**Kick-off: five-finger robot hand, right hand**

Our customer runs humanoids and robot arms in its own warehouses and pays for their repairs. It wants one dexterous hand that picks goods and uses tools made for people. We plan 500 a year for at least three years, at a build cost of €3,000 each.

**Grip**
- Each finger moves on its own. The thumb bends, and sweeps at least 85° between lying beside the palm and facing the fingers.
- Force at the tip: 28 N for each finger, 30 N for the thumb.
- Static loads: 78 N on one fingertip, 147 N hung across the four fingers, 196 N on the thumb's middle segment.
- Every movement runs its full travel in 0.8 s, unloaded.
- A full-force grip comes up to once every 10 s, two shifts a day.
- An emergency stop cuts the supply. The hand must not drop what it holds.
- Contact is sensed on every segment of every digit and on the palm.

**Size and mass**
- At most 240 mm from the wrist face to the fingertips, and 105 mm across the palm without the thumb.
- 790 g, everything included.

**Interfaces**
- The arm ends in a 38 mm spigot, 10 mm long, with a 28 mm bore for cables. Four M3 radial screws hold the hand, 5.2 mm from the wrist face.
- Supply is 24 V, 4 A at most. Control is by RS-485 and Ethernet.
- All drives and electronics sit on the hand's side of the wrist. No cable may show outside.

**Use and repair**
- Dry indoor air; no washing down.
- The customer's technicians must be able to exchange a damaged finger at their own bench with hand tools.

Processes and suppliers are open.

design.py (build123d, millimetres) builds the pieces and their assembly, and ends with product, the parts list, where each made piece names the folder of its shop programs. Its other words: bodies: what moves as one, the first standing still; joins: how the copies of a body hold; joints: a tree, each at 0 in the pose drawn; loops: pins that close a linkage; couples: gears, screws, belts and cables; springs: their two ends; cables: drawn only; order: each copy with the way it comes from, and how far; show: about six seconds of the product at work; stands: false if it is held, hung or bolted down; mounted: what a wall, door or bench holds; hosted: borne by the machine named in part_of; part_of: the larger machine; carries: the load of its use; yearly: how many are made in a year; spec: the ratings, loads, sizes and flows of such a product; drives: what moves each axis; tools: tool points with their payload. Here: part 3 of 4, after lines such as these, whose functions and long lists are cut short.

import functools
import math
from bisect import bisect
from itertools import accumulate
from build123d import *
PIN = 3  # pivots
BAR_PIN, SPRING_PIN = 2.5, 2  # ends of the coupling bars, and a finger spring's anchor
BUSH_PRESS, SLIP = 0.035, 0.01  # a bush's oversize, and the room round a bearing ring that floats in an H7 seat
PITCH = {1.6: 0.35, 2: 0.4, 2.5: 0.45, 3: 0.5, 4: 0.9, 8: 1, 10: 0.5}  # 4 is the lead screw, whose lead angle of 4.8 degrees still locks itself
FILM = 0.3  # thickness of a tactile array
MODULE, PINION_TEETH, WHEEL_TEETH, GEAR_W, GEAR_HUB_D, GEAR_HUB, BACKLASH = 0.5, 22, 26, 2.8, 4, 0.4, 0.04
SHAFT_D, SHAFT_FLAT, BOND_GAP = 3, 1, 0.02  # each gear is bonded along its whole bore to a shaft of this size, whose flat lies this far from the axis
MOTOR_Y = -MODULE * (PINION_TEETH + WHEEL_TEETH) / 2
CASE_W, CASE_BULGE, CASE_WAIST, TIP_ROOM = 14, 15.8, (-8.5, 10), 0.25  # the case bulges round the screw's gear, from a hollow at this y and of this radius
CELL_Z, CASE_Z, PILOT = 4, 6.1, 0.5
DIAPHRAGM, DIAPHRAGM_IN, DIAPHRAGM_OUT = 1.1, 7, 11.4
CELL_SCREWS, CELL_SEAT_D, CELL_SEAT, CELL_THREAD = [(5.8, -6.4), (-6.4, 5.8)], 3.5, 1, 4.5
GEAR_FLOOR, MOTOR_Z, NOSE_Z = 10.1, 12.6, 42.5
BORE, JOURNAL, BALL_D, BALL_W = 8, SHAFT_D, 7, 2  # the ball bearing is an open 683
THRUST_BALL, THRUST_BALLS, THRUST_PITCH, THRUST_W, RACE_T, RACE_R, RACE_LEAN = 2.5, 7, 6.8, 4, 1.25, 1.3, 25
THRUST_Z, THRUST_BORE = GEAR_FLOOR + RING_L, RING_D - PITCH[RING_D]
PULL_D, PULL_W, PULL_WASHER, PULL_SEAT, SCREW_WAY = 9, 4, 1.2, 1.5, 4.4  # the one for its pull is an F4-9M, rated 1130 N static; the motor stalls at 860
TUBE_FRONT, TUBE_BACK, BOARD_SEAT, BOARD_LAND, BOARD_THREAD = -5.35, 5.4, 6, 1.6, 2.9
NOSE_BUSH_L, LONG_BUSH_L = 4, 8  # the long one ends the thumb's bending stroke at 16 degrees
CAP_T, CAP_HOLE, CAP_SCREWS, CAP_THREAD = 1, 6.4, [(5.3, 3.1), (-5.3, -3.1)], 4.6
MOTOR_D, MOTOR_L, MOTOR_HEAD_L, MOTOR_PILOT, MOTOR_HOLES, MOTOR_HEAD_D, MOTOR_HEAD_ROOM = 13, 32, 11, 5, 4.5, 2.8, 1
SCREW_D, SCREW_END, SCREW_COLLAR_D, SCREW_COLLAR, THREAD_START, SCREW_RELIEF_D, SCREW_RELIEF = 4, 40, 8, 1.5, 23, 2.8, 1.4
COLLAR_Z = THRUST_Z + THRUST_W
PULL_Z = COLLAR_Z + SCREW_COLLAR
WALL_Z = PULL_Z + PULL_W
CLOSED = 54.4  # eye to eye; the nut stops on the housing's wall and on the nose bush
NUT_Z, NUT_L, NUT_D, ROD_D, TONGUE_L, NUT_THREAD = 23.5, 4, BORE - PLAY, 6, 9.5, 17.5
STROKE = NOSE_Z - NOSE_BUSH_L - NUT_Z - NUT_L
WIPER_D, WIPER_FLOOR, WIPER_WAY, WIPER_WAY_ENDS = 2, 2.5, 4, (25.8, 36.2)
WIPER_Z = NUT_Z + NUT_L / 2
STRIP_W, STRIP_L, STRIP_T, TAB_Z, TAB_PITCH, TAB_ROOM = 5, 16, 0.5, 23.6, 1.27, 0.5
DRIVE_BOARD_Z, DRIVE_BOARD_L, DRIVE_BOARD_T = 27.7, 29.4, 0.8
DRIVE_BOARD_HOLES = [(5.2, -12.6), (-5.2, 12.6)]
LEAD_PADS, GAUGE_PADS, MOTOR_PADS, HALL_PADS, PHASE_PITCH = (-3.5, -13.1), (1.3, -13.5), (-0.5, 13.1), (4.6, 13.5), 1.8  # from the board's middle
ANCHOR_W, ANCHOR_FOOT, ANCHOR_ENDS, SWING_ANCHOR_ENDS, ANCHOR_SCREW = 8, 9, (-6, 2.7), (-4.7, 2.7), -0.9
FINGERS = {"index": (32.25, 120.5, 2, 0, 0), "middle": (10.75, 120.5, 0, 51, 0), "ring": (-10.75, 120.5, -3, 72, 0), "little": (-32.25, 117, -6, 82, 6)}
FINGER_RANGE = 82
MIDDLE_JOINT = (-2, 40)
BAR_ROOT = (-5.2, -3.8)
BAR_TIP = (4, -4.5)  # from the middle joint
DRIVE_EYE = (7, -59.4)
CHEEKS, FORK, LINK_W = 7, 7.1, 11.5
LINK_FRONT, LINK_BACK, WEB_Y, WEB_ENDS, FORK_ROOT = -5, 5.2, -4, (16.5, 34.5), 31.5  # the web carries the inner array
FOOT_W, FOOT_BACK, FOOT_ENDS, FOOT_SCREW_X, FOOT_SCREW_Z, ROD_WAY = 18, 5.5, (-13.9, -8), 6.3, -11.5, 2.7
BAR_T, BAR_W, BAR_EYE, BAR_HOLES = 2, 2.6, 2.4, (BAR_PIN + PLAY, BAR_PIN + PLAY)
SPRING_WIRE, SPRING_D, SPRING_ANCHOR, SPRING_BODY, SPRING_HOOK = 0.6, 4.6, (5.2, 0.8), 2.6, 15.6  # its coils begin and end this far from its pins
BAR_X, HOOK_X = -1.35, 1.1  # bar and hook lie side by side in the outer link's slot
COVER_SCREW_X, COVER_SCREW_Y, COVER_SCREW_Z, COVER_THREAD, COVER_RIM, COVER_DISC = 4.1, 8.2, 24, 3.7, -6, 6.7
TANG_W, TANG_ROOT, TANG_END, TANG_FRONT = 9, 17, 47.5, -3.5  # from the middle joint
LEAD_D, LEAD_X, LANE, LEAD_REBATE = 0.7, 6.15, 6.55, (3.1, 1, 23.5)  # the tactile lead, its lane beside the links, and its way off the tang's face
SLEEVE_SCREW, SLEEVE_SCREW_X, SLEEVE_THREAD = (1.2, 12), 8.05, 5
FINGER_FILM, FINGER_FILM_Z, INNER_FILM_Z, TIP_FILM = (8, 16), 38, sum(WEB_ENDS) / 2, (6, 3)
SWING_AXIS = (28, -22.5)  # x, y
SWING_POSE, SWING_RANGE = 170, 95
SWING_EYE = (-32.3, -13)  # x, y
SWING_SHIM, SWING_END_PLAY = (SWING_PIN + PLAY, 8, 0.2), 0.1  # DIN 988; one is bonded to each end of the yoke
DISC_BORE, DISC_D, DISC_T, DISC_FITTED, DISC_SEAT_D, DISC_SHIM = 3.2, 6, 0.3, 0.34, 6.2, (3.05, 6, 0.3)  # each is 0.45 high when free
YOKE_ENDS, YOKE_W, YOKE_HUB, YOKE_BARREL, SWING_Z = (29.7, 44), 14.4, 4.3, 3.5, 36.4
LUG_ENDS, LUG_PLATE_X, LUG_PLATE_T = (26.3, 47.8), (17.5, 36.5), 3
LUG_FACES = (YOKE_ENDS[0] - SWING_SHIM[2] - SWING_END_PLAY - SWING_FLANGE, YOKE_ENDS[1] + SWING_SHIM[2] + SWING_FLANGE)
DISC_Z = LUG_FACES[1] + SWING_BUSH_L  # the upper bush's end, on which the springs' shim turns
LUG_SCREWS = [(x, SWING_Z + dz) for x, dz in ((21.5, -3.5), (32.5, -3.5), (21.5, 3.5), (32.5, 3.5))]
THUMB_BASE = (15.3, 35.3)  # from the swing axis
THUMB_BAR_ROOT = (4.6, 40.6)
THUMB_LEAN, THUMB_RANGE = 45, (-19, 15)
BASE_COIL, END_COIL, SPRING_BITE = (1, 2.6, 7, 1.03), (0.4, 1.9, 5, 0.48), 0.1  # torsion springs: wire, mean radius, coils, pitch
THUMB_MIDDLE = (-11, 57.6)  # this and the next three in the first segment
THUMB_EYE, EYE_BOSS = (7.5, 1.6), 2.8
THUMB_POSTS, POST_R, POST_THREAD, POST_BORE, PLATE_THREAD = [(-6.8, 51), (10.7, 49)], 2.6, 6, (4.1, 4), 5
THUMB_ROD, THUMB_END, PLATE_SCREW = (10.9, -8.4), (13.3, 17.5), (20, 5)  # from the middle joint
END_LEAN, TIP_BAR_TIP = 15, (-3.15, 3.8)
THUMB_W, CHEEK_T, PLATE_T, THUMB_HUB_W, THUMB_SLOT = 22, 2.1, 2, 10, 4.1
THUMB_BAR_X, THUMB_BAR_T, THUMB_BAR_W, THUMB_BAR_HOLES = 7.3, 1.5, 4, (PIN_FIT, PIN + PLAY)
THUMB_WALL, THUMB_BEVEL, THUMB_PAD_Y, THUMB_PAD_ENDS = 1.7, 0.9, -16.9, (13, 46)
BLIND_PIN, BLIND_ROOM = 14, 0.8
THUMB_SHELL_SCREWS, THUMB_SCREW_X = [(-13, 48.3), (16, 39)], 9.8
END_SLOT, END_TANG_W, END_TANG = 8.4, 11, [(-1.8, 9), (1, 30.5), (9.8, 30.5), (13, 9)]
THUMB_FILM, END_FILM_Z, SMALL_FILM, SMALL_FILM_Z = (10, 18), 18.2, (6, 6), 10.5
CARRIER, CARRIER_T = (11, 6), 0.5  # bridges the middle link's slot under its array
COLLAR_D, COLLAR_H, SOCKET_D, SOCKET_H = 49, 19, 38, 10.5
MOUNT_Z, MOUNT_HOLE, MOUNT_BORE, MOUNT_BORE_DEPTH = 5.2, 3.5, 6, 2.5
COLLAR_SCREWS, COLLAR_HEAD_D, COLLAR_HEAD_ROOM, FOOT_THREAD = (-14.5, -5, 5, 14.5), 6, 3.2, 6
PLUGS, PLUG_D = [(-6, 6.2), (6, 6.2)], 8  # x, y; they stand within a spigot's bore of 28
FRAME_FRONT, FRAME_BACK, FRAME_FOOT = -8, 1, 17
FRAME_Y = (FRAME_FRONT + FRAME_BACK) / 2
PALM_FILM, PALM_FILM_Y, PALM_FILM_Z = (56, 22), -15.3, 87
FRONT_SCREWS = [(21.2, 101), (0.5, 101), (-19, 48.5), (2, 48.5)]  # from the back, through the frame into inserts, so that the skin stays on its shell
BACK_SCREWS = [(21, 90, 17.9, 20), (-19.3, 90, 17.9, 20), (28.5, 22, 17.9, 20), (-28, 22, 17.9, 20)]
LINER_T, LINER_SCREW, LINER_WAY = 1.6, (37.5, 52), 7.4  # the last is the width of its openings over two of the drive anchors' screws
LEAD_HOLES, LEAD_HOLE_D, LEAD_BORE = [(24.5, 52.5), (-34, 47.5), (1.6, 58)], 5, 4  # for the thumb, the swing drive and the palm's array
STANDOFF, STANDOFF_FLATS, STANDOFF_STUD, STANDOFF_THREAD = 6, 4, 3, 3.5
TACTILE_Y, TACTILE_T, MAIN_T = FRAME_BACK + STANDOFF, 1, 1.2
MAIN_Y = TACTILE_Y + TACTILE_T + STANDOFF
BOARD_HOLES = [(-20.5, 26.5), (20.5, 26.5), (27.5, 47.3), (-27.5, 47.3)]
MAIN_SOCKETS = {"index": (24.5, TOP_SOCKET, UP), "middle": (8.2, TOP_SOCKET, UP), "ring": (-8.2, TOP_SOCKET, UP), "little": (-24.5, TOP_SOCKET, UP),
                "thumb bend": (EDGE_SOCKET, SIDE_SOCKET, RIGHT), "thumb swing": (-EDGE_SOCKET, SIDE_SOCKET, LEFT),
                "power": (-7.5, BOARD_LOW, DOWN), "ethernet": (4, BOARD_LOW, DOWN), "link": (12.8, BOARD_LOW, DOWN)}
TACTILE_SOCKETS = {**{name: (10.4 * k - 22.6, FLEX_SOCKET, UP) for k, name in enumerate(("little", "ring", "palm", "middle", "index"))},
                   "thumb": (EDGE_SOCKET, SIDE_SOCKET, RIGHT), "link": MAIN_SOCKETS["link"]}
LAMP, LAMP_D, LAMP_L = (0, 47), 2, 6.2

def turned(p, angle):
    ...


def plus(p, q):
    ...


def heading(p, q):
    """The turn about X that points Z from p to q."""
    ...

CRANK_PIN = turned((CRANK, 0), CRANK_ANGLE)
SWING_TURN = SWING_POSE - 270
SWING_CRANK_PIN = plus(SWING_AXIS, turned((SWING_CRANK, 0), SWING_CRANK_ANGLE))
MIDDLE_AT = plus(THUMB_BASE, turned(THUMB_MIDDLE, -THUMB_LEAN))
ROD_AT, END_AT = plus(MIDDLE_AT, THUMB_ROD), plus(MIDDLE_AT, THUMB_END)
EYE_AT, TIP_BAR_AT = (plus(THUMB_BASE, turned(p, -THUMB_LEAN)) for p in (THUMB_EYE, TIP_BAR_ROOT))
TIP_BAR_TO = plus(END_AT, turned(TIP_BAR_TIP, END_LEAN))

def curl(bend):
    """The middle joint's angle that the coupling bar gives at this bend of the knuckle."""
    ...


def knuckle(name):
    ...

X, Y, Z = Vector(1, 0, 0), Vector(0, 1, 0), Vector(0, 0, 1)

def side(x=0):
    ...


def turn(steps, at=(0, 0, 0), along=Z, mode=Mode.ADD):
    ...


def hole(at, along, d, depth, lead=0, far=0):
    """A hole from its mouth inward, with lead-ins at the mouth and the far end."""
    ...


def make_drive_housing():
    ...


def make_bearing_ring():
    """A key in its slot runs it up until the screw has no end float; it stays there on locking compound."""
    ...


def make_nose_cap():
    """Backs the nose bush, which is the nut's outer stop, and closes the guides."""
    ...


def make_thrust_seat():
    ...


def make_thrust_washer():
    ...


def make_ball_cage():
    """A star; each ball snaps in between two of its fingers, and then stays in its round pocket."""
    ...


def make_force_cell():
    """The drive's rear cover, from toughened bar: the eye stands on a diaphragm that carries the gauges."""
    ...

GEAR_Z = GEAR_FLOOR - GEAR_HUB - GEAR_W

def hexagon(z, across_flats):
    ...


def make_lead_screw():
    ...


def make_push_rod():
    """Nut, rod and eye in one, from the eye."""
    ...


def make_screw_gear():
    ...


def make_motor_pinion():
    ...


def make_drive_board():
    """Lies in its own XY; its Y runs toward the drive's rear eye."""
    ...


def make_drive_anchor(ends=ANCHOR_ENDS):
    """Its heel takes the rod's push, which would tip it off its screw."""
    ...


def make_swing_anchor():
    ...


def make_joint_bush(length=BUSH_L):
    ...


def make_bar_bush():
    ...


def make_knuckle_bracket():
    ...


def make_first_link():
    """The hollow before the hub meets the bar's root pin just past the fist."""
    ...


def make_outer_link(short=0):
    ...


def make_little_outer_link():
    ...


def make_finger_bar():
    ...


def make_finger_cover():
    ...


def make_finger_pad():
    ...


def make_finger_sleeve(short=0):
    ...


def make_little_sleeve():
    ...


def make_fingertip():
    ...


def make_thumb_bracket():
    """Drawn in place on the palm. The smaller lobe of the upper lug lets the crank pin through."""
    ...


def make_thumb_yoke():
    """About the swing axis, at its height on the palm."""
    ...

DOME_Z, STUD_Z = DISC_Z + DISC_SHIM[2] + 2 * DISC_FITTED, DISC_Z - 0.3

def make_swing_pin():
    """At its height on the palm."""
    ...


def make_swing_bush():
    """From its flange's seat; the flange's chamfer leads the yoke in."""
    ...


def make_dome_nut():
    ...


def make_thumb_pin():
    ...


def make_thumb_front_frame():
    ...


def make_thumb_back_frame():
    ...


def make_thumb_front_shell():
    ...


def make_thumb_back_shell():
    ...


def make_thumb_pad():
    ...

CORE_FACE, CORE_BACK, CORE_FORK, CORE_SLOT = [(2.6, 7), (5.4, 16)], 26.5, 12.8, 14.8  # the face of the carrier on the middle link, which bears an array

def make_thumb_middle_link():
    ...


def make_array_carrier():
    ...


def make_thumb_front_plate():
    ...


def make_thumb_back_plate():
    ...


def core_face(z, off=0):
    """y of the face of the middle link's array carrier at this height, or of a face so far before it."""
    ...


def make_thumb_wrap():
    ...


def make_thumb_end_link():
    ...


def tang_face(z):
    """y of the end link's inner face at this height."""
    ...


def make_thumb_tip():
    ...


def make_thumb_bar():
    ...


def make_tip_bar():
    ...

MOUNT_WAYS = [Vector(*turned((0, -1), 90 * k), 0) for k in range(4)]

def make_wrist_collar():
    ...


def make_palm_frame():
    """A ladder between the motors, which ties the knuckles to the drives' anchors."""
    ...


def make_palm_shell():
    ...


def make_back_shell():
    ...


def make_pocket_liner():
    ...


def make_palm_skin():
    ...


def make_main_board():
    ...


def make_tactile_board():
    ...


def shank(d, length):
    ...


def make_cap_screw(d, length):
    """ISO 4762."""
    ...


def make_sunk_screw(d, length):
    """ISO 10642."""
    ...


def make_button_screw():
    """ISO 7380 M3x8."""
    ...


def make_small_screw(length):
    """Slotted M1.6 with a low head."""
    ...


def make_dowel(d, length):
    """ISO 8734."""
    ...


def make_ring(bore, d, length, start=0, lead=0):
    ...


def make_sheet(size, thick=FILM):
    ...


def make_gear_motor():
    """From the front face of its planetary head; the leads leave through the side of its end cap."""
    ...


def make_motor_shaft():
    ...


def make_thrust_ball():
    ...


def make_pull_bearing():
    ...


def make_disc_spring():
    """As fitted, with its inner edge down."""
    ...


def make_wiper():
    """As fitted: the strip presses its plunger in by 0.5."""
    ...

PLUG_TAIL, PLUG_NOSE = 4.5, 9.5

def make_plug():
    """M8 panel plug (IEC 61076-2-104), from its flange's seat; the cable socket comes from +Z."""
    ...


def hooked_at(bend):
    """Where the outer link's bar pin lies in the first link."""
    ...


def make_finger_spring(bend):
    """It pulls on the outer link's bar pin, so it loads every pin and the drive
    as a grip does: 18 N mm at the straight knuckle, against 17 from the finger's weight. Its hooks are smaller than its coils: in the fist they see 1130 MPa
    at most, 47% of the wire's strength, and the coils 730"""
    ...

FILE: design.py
def leg_on(coil, point, d):
    wire, radius = coil[:2]
    return heading((0, 0), point) + 90 - math.degrees(math.acos((radius + (d + wire) / 2 - SPRING_BITE) / math.hypot(*point)))


# The thumb's springs load its pins and its drive toward open: the coil, the angles at which the legs leave it, and their lengths
# The base spring bears on the yoke and on the boss of the drive's eye: 80 to 130 N mm, against 70 from the thumb's weight.
BASE_SPRING = (BASE_COIL, 191, leg_on(BASE_COIL, turned(THUMB_EYE, -THUMB_LEAN), 2 * EYE_BOSS), (5, 6.2))
# The end spring bears on the back of the middle link's slot and on the tip bar's pin: 5 to 7 N mm, against 2.5.
END_SPRING = (END_COIL, -6, leg_on(END_COIL, turned(TIP_BAR_TIP, END_LEAN), BAR_PIN), (5.6, 5))


def spring_points(spring):
    """From the tip of one leg, by half turns, to the tip of the other."""
    (_, radius, coils, pitch), first, last, legs = spring
    last = first + 360 * coils + (last - first) % 360
    stops = [(first, -legs[0]), *((first + 180 * k, 0) for k in range(2 * coils + 1)), (last, 0), (last, legs[1])]
    return [(pitch * ((first + last) / 2 - angle) / 360, *turned((radius, leg), angle)) for angle, leg in stops]


def make_torsion_spring(spring):
    tip, root, *points = spring_points(spring)
    with BuildPart() as wound:
        with BuildLine() as path:
            start = bow = Line(tip, root)
            for point in points:
                bow = TangentArc(bow @ 1, point, tangent=bow % 1)
        with BuildSketch(Plane(start @ 0, z_dir=start % 0)) as wire:
            Circle(spring[0][0] / 2)
        sweep(wire.sketch, path.line)
    return wound.part


def make_standoff():
    """Male-female, M2."""
    core = 2 - 1.3 * PITCH[2]
    with BuildPart() as standoff:
        extrude(hexagon(0, STANDOFF_FLATS), amount=STANDOFF)
        turn([(STANDOFF_FLATS, 0), (STANDOFF_FLATS + 0.7, 0.35), (STANDOFF_FLATS + 0.7, STANDOFF - 0.35), (STANDOFF_FLATS, STANDOFF)], mode=Mode.INTERSECT)
        turn([*shank(2, STANDOFF_STUD), (2, -0.6), (core, -0.6), (core, 0)])
        hole((0, 0, STANDOFF), -Z, 2, STANDOFF_THREAD)
    return standoff.part


def make_light_pipe():
    with BuildPart() as pipe:
        turn([(LAMP_D, 0), (LAMP_D, LAMP_L)])
    return pipe.part


# ---------------------------------------------------------------- where every copy stands, what holds it, and the order of assembly
places, bodies, joins, joints, loops, couples, drives, springs, servos = {}, {"palm": []}, [], [], [], [], [], [], {}


def put(piece, place, body="palm"):
    places.setdefault(piece, []).append(place)
    bodies.setdefault(body, []).append(name := f"{piece}-{len(places[piece])}")
    return name


def fixed(piece, place, body, to, how):
    name = put(piece, place, body)
    joins.extend([name, other, how] for other in ([to] if isinstance(to, str) else to))
    return name


def spot(place, *point):
    return [round(v, 4) for v in (place * Pos(*point)).position]


def way(place, *direction):
    return [round(v, 6) for v in (place * Pos(*direction)).position - place.position]


def facing(place, point, direction):
    """A place at that point whose Z looks that way."""
    return place * Plane(point, z_dir=direction).location


def at(point, turn=0):
    return Pos(0, *point) * Rot(turn, 0, 0)


def step(copies, place, direction, travel=20):
    return {"put": [copies] if isinstance(copies, str) else copies, "from": way(place, *direction), "travel": travel}


def hinge(name, on, moves, place, point=(0, 0, 0), axis=X, **more):
    joints.append({"name": name, "type": "hinge", "on": on, "moves": moves, "at": spot(place, *point), "axis": way(place, *axis), **more})


def close_loop(first, second, place, point):
    loops.append({"between": [first, second], "at": spot(place, 0, *point), "axis": way(place, *X)})


def dowel(d, length, place, point, body, to, off=0, how="press"):
    return fixed(f"Dowel {d:g}x{length:g}", facing(place, (off - length / 2, *point), X), body, to, how)


def bushes(place, point, width, body, to, piece="Joint bush"):
    """A bush pressed in from each side, and the steps that do it."""
    return [step(fixed(piece, facing(place, (s * width / 2, *point), -s * X), body, to, "press"), place, s * X, 8) for s in (-1, 1)]


def bar_place(place, x, root, tip):
    return place * Pos(x, 0, 0) * at(root, heading(root, tip)) * side().location


def lying(place, y, z, lean=0):
    """For a sheet on a face that looks to the front."""
    return place * at((y, z), lean) * Rot(90, 0, 0)


# The brushless motor has 11.75 N mm/A and 11 ohm, and turns at 19,500 rpm unloaded on 24 V. Its 17:1 head passes 83%: 83 N mm at the rated 0.5 A, 265 at the board's limit of 1.6 A.
# That is 14.6 mm/s at the rod: a finger closes in 0.72 s, its outer link turning at 240 degrees a second, and the thumb's tip turns at 200.
# Spur gears and thrust bearings pass 96% of the torque, the greased screw 41% (31% on old grease, which still gives a fingertip its 28 N), and the greased pins 91%
TORQUE_CONSTANT, RATED_AMPS, PEAK_AMPS, HEAD_RATIO, HEAD, GEARS, THREAD, PINS = 11.75, 0.5, 1.6, 17, 0.83, 0.96, 0.41, 0.91
ROD_PER_AMP = TORQUE_CONSTANT * HEAD_RATIO * HEAD * WHEEL_TEETH / PINION_TEETH * GEARS * THREAD * 2 * math.pi / PITCH[SCREW_D]

def build_drive(name, carrier, plane, eye, pin, pushes, bush=("Nose bush", NOSE_BUSH_L)):
    """A linear servo between two pins of a digit's plane."""
    case, rod, screw, rotor = (f"{name} {part}" for part in ("case", "rod", "screw", "rotor"))
    p, length, stroke = plane * at(eye, heading(eye, pin)), math.dist(eye, pin), STROKE + NOSE_BUSH_L - bush[1]
    r, m = p * Pos(0, 0, length), p * Pos(0, MOTOR_Y, MOTOR_Z)

    housing, cell, lead, push = put("Drive housing", p, case), put("Force cell", p, case), put("Lead screw", p, screw), put("Push rod", r, rod)
    motor, shaft = put("Gear motor", m, case), put("Motor shaft", m * Rot(0, 0, 90), rotor)
    wheel = fixed("Screw gear", p * Pos(0, 0, GEAR_Z), screw, lead, "glue")
    pinion = fixed("Motor pinion", p * Pos(0, MOTOR_Y, GEAR_Z) * Rot(0, 0, 90), rotor, shaft, "glue")
    ball = [put("Bearing outer ring", p * Pos(0, 0, GEAR_FLOOR), case), fixed("Bearing inner ring", p * Pos(0, 0, GEAR_FLOOR), screw, lead, "press")]
    pull = [put("Pull bearing", facing(p, Z * WALL_Z, -Z), case), put("Pull bearing washer", p * Pos(0, 0, PULL_Z), screw)]
    middle = p * Pos(0, 0, THRUST_Z + THRUST_W / 2)
    cage, seats = put("Ball cage", middle, case), [middle * Rot(0, 0, 360 * k / THRUST_BALLS) for k in range(THRUST_BALLS)]
    order.append({"group": f"{name} cage", "steps": [{"put": [cage]}, *(step(fixed("Thrust ball", s * Pos(THRUST_PITCH / 2, 0), case, cage, "snap"), s, X, 5) for s in seats)]})
    board = put("Drive board", p * Pos(0, BOARD_SEAT, DRIVE_BOARD_Z) * Rot(-90, 0, 0), case)
    strip = fixed("Position strip", lying(p, BOARD_SEAT, WIPER_Z + STROKE / 2), case, board, "glue")  # its three tabs are soldered in the board's holes
    order.append({"group": f"{name} board", "steps": [{"put": [board]}, step(strip, p, -Y, 5)]})
    # The housing stands on its nose, and the bearings go down over the screw's journal
    steps = [{"put": [housing]}, step(pull, p, -Z, 25), step(lead, p, -Z, 40), step(put("Thrust bearing washer", facing(p, Z * COLLAR_Z, -Z), screw), p, -Z), step(f"@{name} cage", p, -Z),
             step(put("Thrust bearing seat", p * Pos(0, 0, THRUST_Z), case), p, -Z), step(put("Bearing ring", p * Pos(0, 0, GEAR_FLOOR), case), p, -Z, 10), step(ball, p, -Z, 10), step([motor, shaft], p, Z, 40),
             step([put("Motor screw", facing(p, (x, MOTOR_Y, GEAR_FLOOR + MOTOR_HEAD_ROOM), -Z), case) for x in (-MOTOR_HOLES, MOTOR_HOLES)], p, -Z, 12),
             step(wheel, p, -Z, 8), step(pinion, p, -Z, 8), step(cell, p, -Z, 5),
             step([put("Cell screw", facing(p, (x, y, CELL_Z + CELL_SEAT), -Z), case) for x, y in CELL_SCREWS], p, -Z, 14),
             step(fixed("Strain gauge", p * Pos(0, 0, CASE_Z + PILOT - DIAPHRAGM - 0.15), case, cell, "glue"), p, -Z, 12),
             step(push, p, Z, 25), step(fixed("Wiper", facing(r, (0, WIPER_FLOOR, WIPER_Z - CLOSED), Y), rod, push, "glue"), p, Y, 8),
             step(fixed(bush[0], p * Pos(0, 0, NOSE_Z - bush[1]), case, housing, "press"), p, Z, 36), step(put("Nose cap", p * Pos(0, 0, NOSE_Z), case), p, Z, 30),
             step([put("Cell screw", facing(p, (x, y, NOSE_Z + CAP_T), Z), case) for x, y in CAP_SCREWS], p, Z, 10), step(f"@{name} board", p, Y, 5),
             step([put("Board screw", facing(p, (x, BOARD_SEAT + DRIVE_BOARD_T, DRIVE_BOARD_Z + z), Y), case) for x, z in DRIVE_BOARD_HOLES], p, Y, 8)]
    hinge(f"{name} drive tilt", carrier, case, p)
    joints.append({"name": f"{name} stroke", "type": "slide", "on": case, "moves": rod, "at": spot(p, 0, 0, NOSE_Z), "axis": way(p, *Z), "range": [round(CLOSED - length, 2), round(CLOSED + stroke - length, 2)]})
    hinge(f"{name} screw turn", case, screw, p, (0, 0, GEAR_FLOOR), Z)
    hinge(f"{name} motor turn", case, rotor, m, axis=Z)
    close_loop(rod, pushes, plane, pin)
    couples.append({"follows": f"{name} screw turn", "drive": f"{name} stroke", "ratio": -360 / PITCH[SCREW_D], "between": [lead, push]})
    couples.append({"follows": f"{name} motor turn", "drive": f"{name} screw turn", "ratio": -WHEEL_TEETH / PINION_TEETH, "between": [pinion, wheel]})
    servos[name] = p
    return {"group": f"{name} drive", "steps": steps}, p, [motor, shaft]


def rate(joint, by, lever, speed):
    """lever: the rod's travel, in mm, for a radian of the joint. It changes along the range, and is taken where the digit is stretched out and asks most"""
    rated, peak = (round(amps * ROD_PER_AMP * PINS * lever / 1000, 1) for amps in (RATED_AMPS, PEAK_AMPS))
    drives.append({"joint": joint, "by": by, "rated": rated, "peak": peak, "speed": speed})  # no brake: the screw locks itself


WORLD = Location()
frame = put("Palm frame", WORLD)
order, tools, digits = [{"put": [frame]}, step([fixed("Cable bush", facing(WORLD, (x, FRAME_FRONT, z), Y), "palm", frame, "press") for x, z in LEAD_HOLES], WORLD, Y)], [], {}


def build_finger(name):
    bend, short = FINGERS[name][3:]
    first, outer, bar = f"{name} first link", f"{name} outer link", f"{name} bar"
    k = knuckle(name)
    f = k * Rot(bend, 0, 0)
    o = f * at(MIDDLE_JOINT, curl(bend))
    t = o * Pos(0, 0, -short)
    bar_tip = turned(plus(MIDDLE_JOINT, turned(BAR_TIP, curl(bend))), bend)
    bracket, link, anchor = put("Knuckle bracket", k), put("First link", f, first), put("Drive anchor", k * at(DRIVE_EYE))
    end = put("Little outer link" if short else "Outer link", o, outer)
    drive, p, by = build_drive(name, "palm", k, DRIVE_EYE, turned(CRANK_PIN, bend), first)
    tip, spring = fixed("Fingertip", t, outer, end, "glue"), put(f"{name.title()} spring", f * at(SPRING_ANCHOR, heading(SPRING_ANCHOR, hooked_at(bend))), first)
    springs.append({"copy": spring, "from": [first, spot(f, 0, *SPRING_ANCHOR)], "to": [outer, spot(f, 0, *hooked_at(bend))]})
    flush = (LINK_W - 12) / 2  # these pins end level with the ear that the tactile lead passes
    outer_steps = [{"put": [end]}, *bushes(o, (0, 0), CHEEKS, outer, end), step(put("Finger bar", bar_place(k, BAR_X, BAR_ROOT, bar_tip), bar), f, -Z), step(spring, f, -Z),
                   step(dowel(BAR_PIN, 6, o, BAR_TIP, outer, end), k, X)]
    along_bar = turned((0, 9), heading(BAR_ROOT, bar_tip))
    steps = [{"put": [link]}, *bushes(f, (0, 0), CHEEKS, first, link), {"put": [f"@{name} outer"], "path": [way(k, 0, *along_bar), way(f, 0, 22, 0)]},
             step(dowel(PIN, 12, f, MIDDLE_JOINT, first, link, flush), k, X), step(dowel(SPRING_PIN, 6, f, SPRING_ANCHOR, first, link, how="glue"), k, X),
             step(bracket, k, -Z), step([dowel(PIN, 12, k, (0, 0), "palm", bracket, flush), dowel(BAR_PIN, 12, k, BAR_ROOT, "palm", bracket)], k, X),
             step(f"@{name} drive", p, -Z, 35), step(dowel(PIN, 8, f, CRANK_PIN, first, link), k, X),
             step(anchor, k, -Z), step(dowel(PIN, ANCHOR_W, k, DRIVE_EYE, "palm", anchor), k, X),
             # the arrays go on first, and their lead is laid along the open links
             step(fixed("Finger array", lying(t, TANG_FRONT, FINGER_FILM_Z), outer, end, "glue"), o, -Y, 5), step(fixed("Tip array", t * at((TANG_FRONT / 2, TANG_END)), outer, end, "glue"), o, Z, 5),
             step(fixed("Inner array", lying(f, LINK_FRONT, INNER_FILM_Z), first, link, "glue"), f, -Y, 3),
             step(put("Little sleeve" if short else "Finger sleeve", o, outer), o, Z, 55), step(put("Sunk screw M2x6", facing(o, (-SLEEVE_SCREW_X, *SLEEVE_SCREW), -X), outer), k, -X),
             step(tip, o, Z, 30), step(put("Finger cover", f, first), f, Y, 25),
             step([put("Sunk screw M2x6", facing(f, (x, COVER_SCREW_Y, COVER_SCREW_Z), Y), first) for x in (-COVER_SCREW_X, COVER_SCREW_X)], f, Y, 10),
             step(fixed("Finger pad", f, first, link, "glue"), f, (0, -1, -1), 6)]
    order.extend([{"group": f"{name} outer", "steps": outer_steps}, drive, {"group": name, "steps": steps}, {"put": [f"@{name}"], "path": [[0, 14, 0], [0, 0, 80]]},
                  step([put("Cap screw M2.5x10", facing(k, (x, FOOT_BACK, FOOT_SCREW_Z), Y)) for x in (-FOOT_SCREW_X, FOOT_SCREW_X)], k, Y),
                  step(put("Sunk screw M3x10", facing(k, (0, FRAME_FRONT, DRIVE_EYE[1] + ANCHOR_SCREW), -Y)), k, -Y)])
    hinge(name, "palm", first, k, range=[-bend, FINGER_RANGE - bend])
    hinge(f"{name} middle joint", first, outer, o, range=[round(-0.2 - curl(bend), 1), round(0.2 + curl(FINGER_RANGE) - curl(bend), 1)])
    hinge(f"{name} bar root", "palm", bar, k, (0, *BAR_ROOT))
    close_loop(bar, outer, k, bar_tip)
    rate(name, by, 6.4, 115)
    tools.append({"on": tip, "at": spot(t, 0, -5.3, 44), "payload_kg": 2.8})  # the tip's greatest force: reached with 1.1 A in under a second, then held by the screw without current
    digits[name] = (k, f, o, t)


for finger in FINGERS:
    build_finger(finger)

# The thumb's plane, its three links, and the plane of the swing drive
THUMB = Pos(*SWING_AXIS) * Rot(0, 0, SWING_TURN)
SEGMENT, MIDDLE, END = THUMB * at(THUMB_BASE, -THUMB_LEAN), THUMB * at(MIDDLE_AT), THUMB * at(END_AT, END_LEAN)
SWING = Plane((0, 0, SWING_Z), x_dir=Z, z_dir=X).location


def across_palm(point):
    return (-point[1], point[0])


def build_thumb():
    yoke_body, first, middle, last = "thumb yoke", "thumb first link", "thumb middle link", "thumb end link"
    yoke, core, end = put("Thumb yoke", THUMB, yoke_body), put("Thumb middle link", MIDDLE, middle), put("Thumb end link", END, last)
    halves = [put("Thumb front frame", SEGMENT, first), put("Thumb back frame", SEGMENT, first)]
    shells = [put("Thumb front shell", SEGMENT, first), put("Thumb back shell", SEGMENT, first)]
    bars = [put("Thumb bar", bar_place(THUMB, x, THUMB_BAR_ROOT, ROD_AT), "thumb bars") for x in (THUMB_BAR_X, -THUMB_BAR_X - THUMB_BAR_T)]
    drive, p, by = build_drive("thumb bend", first, THUMB, EYE_AT, ROD_AT, middle, ("Long nose bush", LONG_BUSH_L))
    tip = fixed("Thumb tip", END, last, end, "glue")
    tang_lean, core_lean = heading(*END_TANG[:2]), heading(*CORE_FACE)

    def pin(place, point, body, to):
        return step(fixed("Thumb pin", facing(place, (THUMB_W / 2, *point), X), body, to, "press"), THUMB, X, 30)

    def torsion(piece, spring, point, start, end):
        place, (first_tip, *_, last_tip) = THUMB * at(point), spring_points(spring)
        springs.append({"copy": put(piece, place, start), "from": [start, spot(place, *first_tip)], "to": [end, spot(place, *last_tip)]})
        return springs[-1]["copy"]

    def on_pin(piece, z, way=Z):
        return step(put(piece, facing(WORLD, (*SWING_AXIS, z), way), yoke_body), WORLD, Z, 10)

    low, high = YOKE_ENDS
    end_steps = [{"put": [end]}, *bushes(END, (0, 0), CHEEKS, last, end), step(put("Tip bar", bar_place(THUMB, -BAR_T / 2, TIP_BAR_AT, TIP_BAR_TO), "thumb tip bar"), THUMB, -Z),
                 step(dowel(BAR_PIN, 6, END, TIP_BAR_TIP, last, end), THUMB, X), step(torsion("End spring", END_SPRING, END_AT, middle, last), THUMB, (0, 1, -1), 12)]
    yoke_steps = [{"put": [yoke]}, *bushes(THUMB, THUMB_BASE, YOKE_W, yoke_body, yoke), *bushes(THUMB, THUMB_BAR_ROOT, YOKE_W, yoke_body, yoke, "Bar bush"),
                  *(step(fixed("Swing shim", facing(THUMB, (0, 0, z), out), yoke_body, yoke, "glue"), THUMB, out, 5) for z, out in ((low, -Z), (high, Z))),
                  step(torsion("Base spring", BASE_SPRING, THUMB_BASE, yoke_body, first), THUMB, Y, 15),
                  step(dowel(PIN, 18, THUMB, THUMB_BAR_ROOT, "thumb bars", bars), THUMB, X), step(bars[0], THUMB, X), step(bars[1], THUMB, -X)]
    inserts = [fixed("Insert", facing(SEGMENT, (0, *s), -X), first, shells[0], "press") for s in THUMB_SHELL_SCREWS]  # knurled, and pressed in hot
    shell_steps = [{"put": [shells[0]]}, step(inserts, THUMB, -X, 8), step(fixed("Thumb array", lying(SEGMENT, THUMB_PAD_Y, sum(THUMB_PAD_ENDS) / 2), first, shells[0], "glue"), SEGMENT, -Y, 5)]
    steps = [{"put": [core]}, *bushes(MIDDLE, (0, 0), THUMB_HUB_W, middle, core), step("@thumb end", THUMB, -Y, 30), step(dowel(PIN, 18, THUMB, END_AT, middle, core), THUMB, X, 30),
             step("@thumb bend drive", p, -Z, 25), step("@yoke", p, (0, -1, -2), 80), step([dowel(d, BLIND_PIN, THUMB, point, first, halves[0]) for d, point in ((BAR_PIN, TIP_BAR_AT), (PIN, EYE_AT))], THUMB, X, 30),
             step(halves[0], THUMB, X), step(halves[1], THUMB, -X), step([put("Cap screw M2x12", facing(SEGMENT, (POST_BORE[1] - THUMB_W / 2, *s), -X), first) for s in THUMB_POSTS], THUMB, -X),
             pin(SEGMENT, (0, 0), first, halves), pin(SEGMENT, THUMB_MIDDLE, first, halves[0])]
    for piece, s in (("Thumb front plate", 1), ("Thumb back plate", -1)):
        steps += [step(put(piece, MIDDLE, middle), THUMB, s * X), step(put("Sunk screw M2x6", facing(MIDDLE, (s * THUMB_W / 2, *PLATE_SCREW), s * X), middle), THUMB, s * X)]
    on_core = lying(MIDDLE, core_face(SMALL_FILM_Z), SMALL_FILM_Z, core_lean)
    carrier = fixed("Array carrier", on_core * Pos(0, 0, -CARRIER_T), middle, core, "glue")
    steps += [pin(MIDDLE, THUMB_ROD, middle, core), step(carrier, THUMB, -Y, 5), step(fixed("Small array", on_core, middle, carrier, "glue"), THUMB, -Y, 5),
              step(fixed("Thumb wrap", MIDDLE, middle, core, "glue"), THUMB, Z, 60),
              step(fixed("Thumb array", lying(END, tang_face(END_FILM_Z), END_FILM_Z, tang_lean), last, end, "glue"), END, -Y, 5),
              step(fixed("Small array", END * at(((END_TANG[1][0] + END_TANG[2][0]) / 2, END_TANG[1][1])), last, end, "glue"), END, Z, 5), step(tip, END, Z, 40),
              step("@thumb shell", THUMB, X), step(shells[1], THUMB, -X),
              step([put("Sunk screw M2x14", facing(SEGMENT, (-THUMB_SCREW_X, *s), -X), first) for s in THUMB_SHELL_SCREWS], THUMB, -X, 25),
              step(fixed("Thumb pad", SEGMENT, first, shells, "glue"), SEGMENT, -Y, 10)]

    swing_drive, s, swing_by = build_drive("thumb swing", "palm", SWING, across_palm(SWING_EYE), across_palm(SWING_CRANK_PIN), yoke_body)
    anchor, bracket = put("Swing anchor", SWING * at(across_palm(SWING_EYE))), put("Thumb bracket", WORLD)
    swing_drive["steps"] += [step(anchor, s, -Z), step(dowel(PIN, ANCHOR_W, SWING, across_palm(SWING_EYE), "palm", anchor), WORLD, Z)]
    face = FRAME_FRONT - LUG_PLATE_T
    bracket_steps = [{"put": [bracket]}, *({"put": [fixed("Swing bush", facing(WORLD, (*SWING_AXIS, z), s * Z), "palm", bracket, "press")], "path": [[0, 0, -4 * s], [0, -12, 0]]}
                                           for z, s in zip(LUG_FACES, (-1, 1)))]
    # The thumb slides in with play, and its pin is pressed in against an anvil under the lower lug. Then the dome nut is run down on locking compound until the two disc springs
    # draw the yoke to the upper bush with 115 N; their friction, 90 N mm, holds the thumb's weight within the swing drive's play
    order.extend([step(put("Pocket liner", WORLD), WORLD, -Y), step(put("Sunk screw M2x6", facing(WORLD, (LINER_SCREW[0], FRAME_FRONT - LINER_T, LINER_SCREW[1]), -Y)), WORLD, -Y),
                  step(fixed("Dowel 2.5x6", facing(WORLD, (sum(LUG_PLATE_X) / 2, face + 0.3, SWING_Z), Y), "palm", frame, "press"), WORLD, -Y),
                  {"group": "thumb bracket", "steps": bracket_steps}, step("@thumb bracket", WORLD, -Y),
                  step([put("Sunk screw M2.5x10", facing(WORLD, (x, face, z), -Y)) for x, z in LUG_SCREWS], WORLD, -Y, 30),
                  swing_drive, step("@thumb swing drive", WORLD, -Y, 40), step(put("Sunk screw M3x10", facing(WORLD, (SWING_EYE[0] + ANCHOR_SCREW, FRAME_BACK, SWING_Z), Y)), WORLD, Y),
                  {"group": "thumb end", "steps": end_steps}, {"group": "yoke", "steps": yoke_steps}, {"group": "thumb shell", "steps": shell_steps}, drive,
                  {"group": "thumb", "steps": steps}, step("@thumb", THUMB, Y, 40),
                  step(fixed("Swing pin", Pos(*SWING_AXIS), yoke_body, yoke, "press"), WORLD, Z, 25),
                  on_pin("Spring shim", DISC_Z), on_pin("Disc spring", DOME_Z - 2 * DISC_FITTED), on_pin("Disc spring", DOME_Z, -Z), on_pin("Dome nut", DOME_Z),
                  step(dowel(PIN, 14, SWING, across_palm(SWING_CRANK_PIN), yoke_body, yoke, (low + high) / 2 - SWING_Z), WORLD, Z, 25)])
    hinge("thumb swing", "palm", yoke_body, THUMB, (0, 0, SWING_Z), -Z, range=[0, SWING_RANGE])
    hinge("thumb bend", yoke_body, first, SEGMENT, range=list(THUMB_RANGE))
    hinge("thumb middle joint", first, middle, MIDDLE, range=[-13.5, 13.5])
    hinge("thumb end joint", middle, last, END, range=[-14.8, 11.7])
    hinge("thumb bar root", yoke_body, "thumb bars", THUMB, (0, *THUMB_BAR_ROOT))
    hinge("thumb tip bar root", first, "thumb tip bar", THUMB, (0, *TIP_BAR_AT))
    close_loop("thumb bars", middle, THUMB, ROD_AT)
    close_loop("thumb tip bar", last, THUMB, TIP_BAR_TO)
    rate("thumb swing", swing_by, 3.5, 135)
    rate("thumb bend", by, 7.8, 80)
    tools.append({"on": tip, "at": spot(END, 0, -3, 26), "payload_kg": 3})  # likewise its greatest force


build_thumb()


def build_palm():
    def standoffs(y):
        return step([put("Standoff", facing(WORLD, (x, y, z), Y)) for x, z in BOARD_HOLES], WORLD, Y)

    shell, back, collar = put("Palm shell", WORLD), put("Back shell", WORLD), put("Wrist collar", WORLD)
    plugs = [put(piece, facing(WORLD, (x, y, SOCKET_H), -Z)) for piece, (x, y) in zip(("Power plug", "Ethernet plug"), PLUGS)]
    # The array and the skin go on the shell at the bench, and the array's lead is threaded through the frame before the shell closes
    cover_steps = [{"put": [shell]}, step([fixed("Insert", facing(WORLD, (x, FRAME_FRONT, z), Y), "palm", shell, "press") for x, z in FRONT_SCREWS], WORLD, Y, 12),
                   step(fixed("Palm array", lying(WORLD, PALM_FILM_Y, PALM_FILM_Z), "palm", shell, "glue"), WORLD, -Y, 5), step(fixed("Palm skin", WORLD, "palm", shell, "glue"), WORLD, -Y, 35)]
    order.extend([{"group": "palm cover", "steps": cover_steps}, {"put": ["@palm cover"], "path": [[0, -19, 0], [-15, 0, 0], [0, 0, -4], [-85, 0, 0]]},
                  step([put("Cap screw M2x12", facing(WORLD, (x, FRAME_BACK, z), Y)) for x, z in FRONT_SCREWS], WORLD, Y, 30),
                  {"group": "wrist", "steps": [{"put": [collar]}, step(plugs, WORLD, -Z)]}, step("@wrist", WORLD, -Z, 25),
                  step([put("Cap screw M3x8", facing(WORLD, (x, FRAME_Y, SOCKET_H + COLLAR_HEAD_ROOM), -Z)) for x in COLLAR_SCREWS], WORLD, -Z, 25),
                  standoffs(FRAME_BACK), step(put("Tactile board", Pos(0, TACTILE_Y, 0) * Rot(-90, 0, 0)), WORLD, Y),
                  standoffs(TACTILE_Y + TACTILE_T), step(put("Main board", Pos(0, MAIN_Y, 0) * Rot(-90, 0, 0)), WORLD, Y),
                  step([put("Cap screw M2x4", facing(WORLD, (x, MAIN_Y + MAIN_T, z), Y)) for x, z in BOARD_HOLES], WORLD, Y, 25),
                  step(back, WORLD, Y, 35), step([put(f"Sunk screw M2x{length}", facing(WORLD, (x, y, z), Y)) for x, z, y, length in BACK_SCREWS], WORLD, Y, 25),
                  step(fixed("Light pipe", facing(WORLD, (LAMP[0], MAIN_Y + MAIN_T + 1.4, LAMP[1]), Y), "palm", back, "glue"), WORLD, Y),
                  *(step(put("Mounting screw", facing(WORLD, out * (COLLAR_D / 2 - MOUNT_BORE_DEPTH) + Z * MOUNT_Z, out)), WORLD, out) for out in MOUNT_WAYS)])


build_palm()


def copies(piece, shape):
    return [place * shape for place in places[piece]]


if __name__ == "__main__":
    assembly = Compound(children=[
        *copies("Wrist collar", make_wrist_collar()),  # Wrist collar
        *copies("Palm frame", make_palm_frame()),  # Palm frame
        *copies("Palm shell", make_palm_shell()),  # Palm shell
        *copies("Back shell", make_back_shell()),  # Back shell
        *copies("Pocket liner", make_pocket_liner()),  # Pocket liner
        *copies("Palm skin", make_palm_skin()),  # Palm skin
        *copies("Main board", make_main_board()),  # Main board
        *copies("Tactile board", make_tactile_board()),  # Tactile board
        *copies("Knuckle bracket", make_knuckle_bracket()),  # Knuckle bracket
        *copies("First link", make_first_link()),  # First link
        *copies("Outer link", make_outer_link()),  # Outer link
        *copies("Little outer link", make_little_outer_link()),  # Little outer link
        *copies("Joint bush", make_joint_bush()),  # Joint bush
        *copies("Bar bush", make_bar_bush()),  # Bar bush
        *copies("Finger bar", make_finger_bar()),  # Finger bar
        *copies("Finger cover", make_finger_cover()),  # Finger cover
        *copies("Finger pad", make_finger_pad()),  # Finger pad
        *copies("Finger sleeve", make_finger_sleeve()),  # Finger sleeve
        *copies("Little sleeve", make_little_sleeve()),  # Little sleeve
        *copies("Fingertip", make_fingertip()),  # Fingertip
        *copies("Drive anchor", make_drive_anchor()),  # Drive anchor
        *copies("Swing anchor", make_swing_anchor()),  # Swing anchor
        *copies("Drive housing", make_drive_housing()),  # Drive housing
        *copies("Force cell", make_force_cell()),  # Force cell
        *copies("Lead screw", make_lead_screw()),  # Lead screw
        *copies("Push rod", make_push_rod()),  # Push rod
        *copies("Screw gear", make_screw_gear()),  # Screw gear
        *copies("Motor pinion", make_motor_pinion()),  # Motor pinion
        *copies("Thrust bearing seat", make_thrust_seat()),  # Thrust bearing seat
        *copies("Thrust bearing washer", make_thrust_washer()),  # Thrust bearing washer
        *copies("Ball cage", make_ball_cage()),  # Ball cage
        *copies("Bearing ring", make_bearing_ring()),  # Bearing ring
        *copies("Nose cap", make_nose_cap()),  # Nose cap
        *copies("Drive board", make_drive_board()),  # Drive board
        *copies("Thumb bracket", make_thumb_bracket()),  # Thumb bracket
        *copies("Thumb yoke", make_thumb_yoke()),  # Thumb yoke
        *copies("Swing pin", make_swing_pin()),  # Swing pin
        *copies("Swing bush", make_swing_bush()),  # Swing bush
        *copies("Dome nut", make_dome_nut()),  # Dome nut
        *copies("Thumb pin", make_thumb_pin()),  # Thumb pin
        *copies("Thumb front frame", make_thumb_front_frame()),  # Thumb front frame
        *copies("Thumb back frame", make_thumb_back_frame()),  # Thumb back frame
        *copies("Thumb front shell", make_thumb_front_shell()),  # Thumb front shell
        *copies("Thumb back shell", make_thumb_back_shell()),  # Thumb back shell
        *copies("Thumb pad", make_thumb_pad()),  # Thumb pad
        *copies("Thumb middle link", make_thumb_middle_link()),  # Thumb middle link
        *copies("Array carrier", make_array_carrier()),  # Array carrier
        *copies("Thumb front plate", make_thumb_front_plate()),  # Thumb front plate
        *copies("Thumb back plate", make_thumb_back_plate()),  # Thumb back plate
        *copies("Thumb wrap", make_thumb_wrap()),  # Thumb wrap
        *copies("Thumb end link", make_thumb_end_link()),  # Thumb end link
        *copies("Thumb tip", make_thumb_tip()),  # Thumb tip
        *copies("Thumb bar", make_thumb_bar()),  # Thumb bar
        *copies("Tip bar", make_tip_bar()),  # Tip bar
        *copies("Gear motor", make_gear_motor()),  # Gear motor
        *copies("Motor shaft", make_motor_shaft()),  # Motor shaft
        *copies("Thrust ball", make_thrust_ball()),  # Thrust ball
        *copies("Pull bearing", make_pull_bearing()),  # Pull bearing
        *copies("Pull bearing washer", make_ring(SCREW_D + BOND_GAP, PULL_D - 0.2, PULL_WASHER)),  # Pull bearing washer
        *copies("Bearing outer ring", make_ring(4.4, BALL_D, BALL_W, lead=0.15)),  # Bearing outer ring
        *copies("Bearing inner ring", make_ring(JOURNAL, 4.3, BALL_W)),  # Bearing inner ring
        *copies("Nose bush", make_ring(ROD_D, BORE + BUSH_PRESS, NOSE_BUSH_L, lead=0.3)),  # Nose bush
        *copies("Long nose bush", make_ring(ROD_D, BORE + BUSH_PRESS, LONG_BUSH_L, lead=0.3)),  # Long nose bush
        *copies("Swing shim", make_ring(*SWING_SHIM)),  # Swing shim
        *copies("Spring shim", make_ring(*DISC_SHIM)),  # Spring shim
        *copies("Disc spring", make_disc_spring()),  # Disc spring
        *copies("Wiper", make_wiper()),  # Wiper
        *copies("Position strip", make_sheet((STRIP_W, STRIP_L), STRIP_T)),  # Position strip
        *copies("Strain gauge", make_ring(DIAPHRAGM_IN + 0.4, DIAPHRAGM_OUT - 0.4, 0.15)),  # Strain gauge
        *copies("Finger array", make_sheet(FINGER_FILM)),  # Finger array
        *copies("Inner array", make_sheet(FINGER_FILM)),  # Inner array
        *copies("Tip array", make_sheet(TIP_FILM)),  # Tip array
        *copies("Thumb array", make_sheet(THUMB_FILM)),  # Thumb array
        *copies("Small array", make_sheet(SMALL_FILM)),  # Small array
        *copies("Palm array", make_sheet(PALM_FILM)),  # Palm array
        *copies("Power plug", make_plug()),  # Power plug
        *copies("Ethernet plug", make_plug()),  # Ethernet plug
        *copies("Light pipe", make_light_pipe()),  # Light pipe
        *copies("Cable bush", make_ring(LEAD_BORE, LEAD_HOLE_D + 0.1, FRAME_BACK - FRAME_FRONT)),  # Cable bush
        *copies("Standoff", make_standoff()),  # Standoff
        *copies("Insert", make_ring(2, 3, 3, -3)),  # Insert
        *copies("Motor screw", make_small_screw(3.5)),  # Motor screw
        *copies("Board screw", make_small_screw(3)),  # Board screw
        *copies("Cell screw", make_cap_screw(1.6, 5)),  # Cell screw
        *copies("Index spring", make_finger_spring(FINGERS["index"][3])),  # Index spring
        *copies("Middle spring", make_finger_spring(FINGERS["middle"][3])),  # Middle spring
        *copies("Ring spring", make_finger_spring(FINGERS["ring"][3])),  # Ring spring
        *copies("Little spring", make_finger_spring(FINGERS["little"][3])),  # Little spring
        *copies("Base spring", make_torsion_spring(BASE_SPRING)),  # Base spring
        *copies("End spring", make_torsion_spring(END_SPRING)),  # End spring

        *copies("Mounting screw", make_button_screw()),  # Mounting screw
        *copies("Cap screw M2.5x10", make_cap_screw(2.5, 10)),  # Cap screw M2.5x10
        *copies("Cap screw M2x12", make_cap_screw(2, 12)),  # Cap screw M2x12
        *copies("Cap screw M2x4", make_cap_screw(2, 4)),  # Cap screw M2x4
        *copies("Cap screw M3x8", make_cap_screw(3, 8)),  # Cap screw M3x8
        *copies("Dowel 2x6", make_dowel(2, 6)),  # Dowel 2x6
        *copies("Dowel 2.5x12", make_dowel(2.5, 12)),  # Dowel 2.5x12
        *copies("Dowel 2.5x14", make_dowel(2.5, 14)),  # Dowel 2.5x14
        *copies("Dowel 2.5x6", make_dowel(2.5, 6)),  # Dowel 2.5x6
        *copies("Dowel 3x12", make_dowel(3, 12)),  # Dowel 3x12
        *copies("Dowel 3x14", make_dowel(3, 14)),  # Dowel 3x14
        *copies("Dowel 3x18", make_dowel(3, 18)),  # Dowel 3x18
        *copies("Dowel 3x8", make_dowel(3, 8)),  # Dowel 3x8
        *copies("Sunk screw M2.5x10", make_sunk_screw(2.5, 10)),  # Sunk screw M2.5x10
        *copies("Sunk screw M2x14", make_sunk_screw(2, 14)),  # Sunk screw M2x14
        *copies("Sunk screw M2x20", make_sunk_screw(2, 20)),  # Sunk screw M2x20
        *copies("Sunk screw M2x6", make_sunk_screw(2, 6)),  # Sunk screw M2x6
        *copies("Sunk screw M3x10", make_sunk_screw(3, 10)),  # Sunk screw M3x10
    ])

SHELL, SOFT, BLACK_METAL = "#1d1e20 plastic", "#2b2c2e plastic", "black anodised"


def made(folder, material, finish, **more):
    return {"folder": folder, "material": material, "finish": finish, **more}


def bought(name, material, finish, grams, **more):
    return {"bought": name, "material": material, "finish": finish, "grams": grams, **more}


def thread(male, d, start, end):
    return {"male": male, "d": d, "pitch": PITCH[d], "from": start, "to": end}


def array(points, size, grams):
    return bought(f"piezoresistive tactile array {points}, {size[0]} x {size[1]}, 0 to 30 N, on polyimide, with its scanner and a settable I2C address", "polyimide", "#b9741c plastic", grams)


def plug(name):
    return bought(name, "brass, nickel plated", "nickel", 4, threads=[thread(True, PLUG_D, (0, 0, 0), (0, 0, -PLUG_TAIL))])


def small_screw(length):
    return bought(f"instrument screw M1.6 x {length}, head 2.5, slotted, stainless", "stainless steel 304", "stainless steel", 0.07, threads=[thread(True, 1.6, (0, 0, 0), (0, 0, -length))])


def hardened_pin(d, length):
    return bought(f"hardened dowel pin {d:g} m6 x {length:g}, steel, ISO 8734", "hardened steel, 60 HRC", "ground steel", round(0.0062 * d * d * length, 2))


MOTOR = "brushless gear motor 13 x 32 with Hall sensors, 24 V winding, 0.5 A rated, 1.6 A peak, planetary 17:1 for 20,000 rpm and 0.2 N m (0.3 peak), 1150 rpm, shaft 3 with a flat"
BEARING = "ball bearing 683, open, 3 x 7 x 2"
PULL_BEARING = "thrust ball bearing F4-9M, 4 x 9 x 4, grooved washers, brass cage"
LINED = "mild steel strip with sintered bronze and PTFE lining"
STANDARDS = {"Cap screw ": "ISO4762 ", "Sunk screw ": "ISO10642 "}


def pose(fingers, swing, bend):
    """Joint values for the fingers' bends from straight, and the thumb's from flat and open."""
    return {**{name: angle - FINGERS[name][3] for name, angle in zip(FINGERS, fingers)}, "thumb swing": swing, "thumb bend": THUMB_RANGE[0] + bend}


# ---------------------------------------------------------------- cables
def lead(d, finish, *stops):
    """stops: body, place, point and, where it matters, the direction there."""
    points = [Vector(spot(place, *point)) for _, place, point, *_ in stops]
    runs = [(b - a).normalized() for a, b in zip(points, points[1:])]
    ways = [way(stop[1], *stop[3]) if len(stop) > 3 else list(a + b) for stop, a, b in zip(stops, runs[:1] + runs, runs + runs[-1:])]
    return {"d": d, "finish": finish, "through": [[stop[0], [round(v, 2) for v in p], [round(v, 3) for v in Vector(w).normalized()]] for stop, p, w in zip(stops, points, ways)]}


def pair(d, finish, *stops):
    return [lead(d, finish, *((body, place, Vector(point) + X * off, *rest) for body, place, point, *rest in stops)) for off in (-d / 2, d / 2)]


def on(body, place, *points):
    return [(body, place, *(p if len(p) == 2 else (p,))) for p in points]


def main_socket(name):
    x, z, (dx, dz) = MAIN_SOCKETS[name]
    return "palm", WORLD, (x - dx / 2, MAIN_Y + MAIN_T + 0.9, z - dz / 2), (-dx, 0, -dz)


def tactile_socket(name, out=-1):
    x, z, (dx, dz) = TACTILE_SOCKETS[name]
    return "palm", WORLD, (x - dx / 2, TACTILE_Y + TACTILE_T + 0.7, z - dz / 2), (out * dx, 0, out * dz)


def through_frame(hole, off=0):
    x, z = LEAD_HOLES[hole]
    return on("palm", WORLD, ((x, FRAME_FRONT - LINER_T, z + off), Y), ((x, FRAME_BACK - 1, z + off), Y))


def pad(at, d):
    return (at[0], BOARD_SEAT + DRIVE_BOARD_T + d / 2, DRIVE_BOARD_Z + at[1])


RIBBON, WIRE, FLEX = 0.9, 0.6, 0.2
BLACK, AMBER = "black rubber", "#b9741c plastic"


def drive_wires(name):
    """The motor's three wires and its Hall sensors' flexible circuit lie back along its shoulders, and come up the housing's sides behind the thumb's bars."""
    case, p, end, flank = f"{name} case", servos[name], MOTOR_Z + MOTOR_L - 1.5, CASE_W / 2 + 0.05

    def from_motor(d, colour, s, off, to):
        """s: the side. off: how far it lies beside the middle of its bundle."""
        x = s * (flank + d / 2)
        run = [(-7.2, 38, 0, -1), (-7.2, 25.6, 0, -1), (-5.8, 22.6, 1, -1), (-3, 21.5, 1, 0), (1.6, 24.8, 0.6, 1), (4.6, 33, 0.25, 1), (6.4, NOSE_Z - 0.7, 0.15, 1)]
        beside = [((x if k > 1 else s * 6.6, *plus((y, z), turned((off, 0), heading((0, 0), (dy, dz))))), (0, dy, dz)) for k, (y, z, dy, dz) in enumerate(run)]
        root = plus((0, MOTOR_Y), turned((0, MOTOR_D / 2 + d / 4), -s * (48 + 9 * off)))
        over = [((s * 5.2, 6.7 + off, NOSE_Z + 1.4), -s * X)] * (d == WIRE) + [((to[0] + s, 7.2, NOSE_Z + 0.6), (-s, 0, -1))]
        return lead(d, colour, *on(case, p, ((*root, end), (s, 0.8, -1)), *beside, *over, (pad(to, d), -Z)))

    phases = [from_motor(WIRE, colour, -1, -k * (WIRE + 0.05), plus(MOTOR_PADS, (k * PHASE_PITCH, 0))) for k, colour in zip((-1, 0, 1), ("red rubber", BLACK, "white rubber"))]
    hall = [from_motor(FLEX, AMBER, 1, k * FLEX / 2, plus(HALL_PADS, (k * FLEX / 2, 0))) for k in (-1, 1)]
    tabs = [lead(0.3, "tin-plated steel", *on(case, p, (k * TAB_PITCH, BOARD_SEAT - STRIP_T / 2, TAB_Z), (k * TAB_PITCH, BOARD_SEAT + DRIVE_BOARD_T + 0.3, TAB_Z))) for k in (-1, 0, 1)]
    x, back = GAUGE_PADS[0], CASE_BULGE / 2 + FLEX
    tail = on(case, p, ((x, 4.5, CASE_Z + PILOT - DIAPHRAGM - 0.2), (0, 0.3, -1)), ((x, 6.6, CELL_Z - 0.8), Y), ((x, back, CELL_Z + 0.6), Z), ((x, back, MOTOR_Z - 0.4), Z), (pad(GAUGE_PADS, FLEX), (0, -0.3, 1)))
    return [*phases, *hall, *tabs, *pair(FLEX, AMBER, *tail)]


def off_drive(name):
    return on(f"{name} case", servos[name], (pad(LEAD_PADS, RIBBON), (0, 0.6, -1)), ((LEAD_PADS[0], 8.4, GEAR_FLOOR), -Z))


def finger_leads(name):
    """A round lead runs from array to array beside the links. It crosses each joint at the pin's end, so that bending draws nothing out, in a bow of 5 mm radius or more."""
    (k, f, o, t), first, outer = digits[name], f"{name} first link", f"{name} outer link"
    face, skin, edge, x = LINK_FRONT - LEAD_D / 2, TANG_FRONT - FILM / 2, FINGER_FILM[0] / 2, LEAD_X
    past_boss = [(6.4, 11, -10.6), ((6.6, 15, -17), -Z), ((6.6, 15, -35), -Z), (8.1, 14.2, -38.5)] if name in ("middle", "little") else [(6.9, 9.4, -10.5), ((8.3, 9, -17), -Z)]
    ends = {"index": [(34.5, 9, 55), (24, 8.9, 51.6)], "middle": [(17.6, 9, 57), (11, 8.8, 49)], "ring": [(-0.6, 9, 57), (-9.6, 8.8, 49)], "little": [(-18.4, 9, 54)]}[name]
    return [*pair(FLEX, BLACK, *on(outer, t, ((0, -2, TANG_END + FILM / 2), -Y), (0, skin + 0.05, TANG_END + 0.1), ((0, skin, TANG_END - 0.6), -Z), ((0, skin, 45), -Z))),
            *pair(LEAD_D / 2, BLACK, *on(outer, t, ((3.7, -3.2, 30.2), -Z), (4, -3.1, 26.8), ((4.9, -2.4, 24.7), (0.2, 1, -1))), *on(outer, o, ((x, 0, 17.2), -Z), ((x, 0, 5.5), -Z)),
                 *on(first, f, ((x, -2.2, MIDDLE_JOINT[1] - 5.5), -Z), (x - 0.15, face + 0.05, INNER_FILM_Z + 5.8), ((edge, face, INNER_FILM_Z + 3.6), (-1, 0, -0.8)))),
            *pair(LEAD_D / 2, BLACK, *on(first, f, ((edge, face, INNER_FILM_Z - 3.6), (1, 0, -0.8)), (x - 0.1, face + 0.05, INNER_FILM_Z - 6), ((x, -2.6, 16), (0, 0.5, -1)), ((x, 0, 5.5), -Z)),
                 *on("palm", k, ((x, 3.6, -4.2), (0, 0.65, -0.76)), (x, 6.8, -7), *past_boss, ((8.5, 9.5, -46), -Z), ((8.5, 9, -56), -Z)), *on("palm", WORLD, *ends), tactile_socket(name)),
            lead(RIBBON, BLACK, *off_drive(name), main_socket(name))]
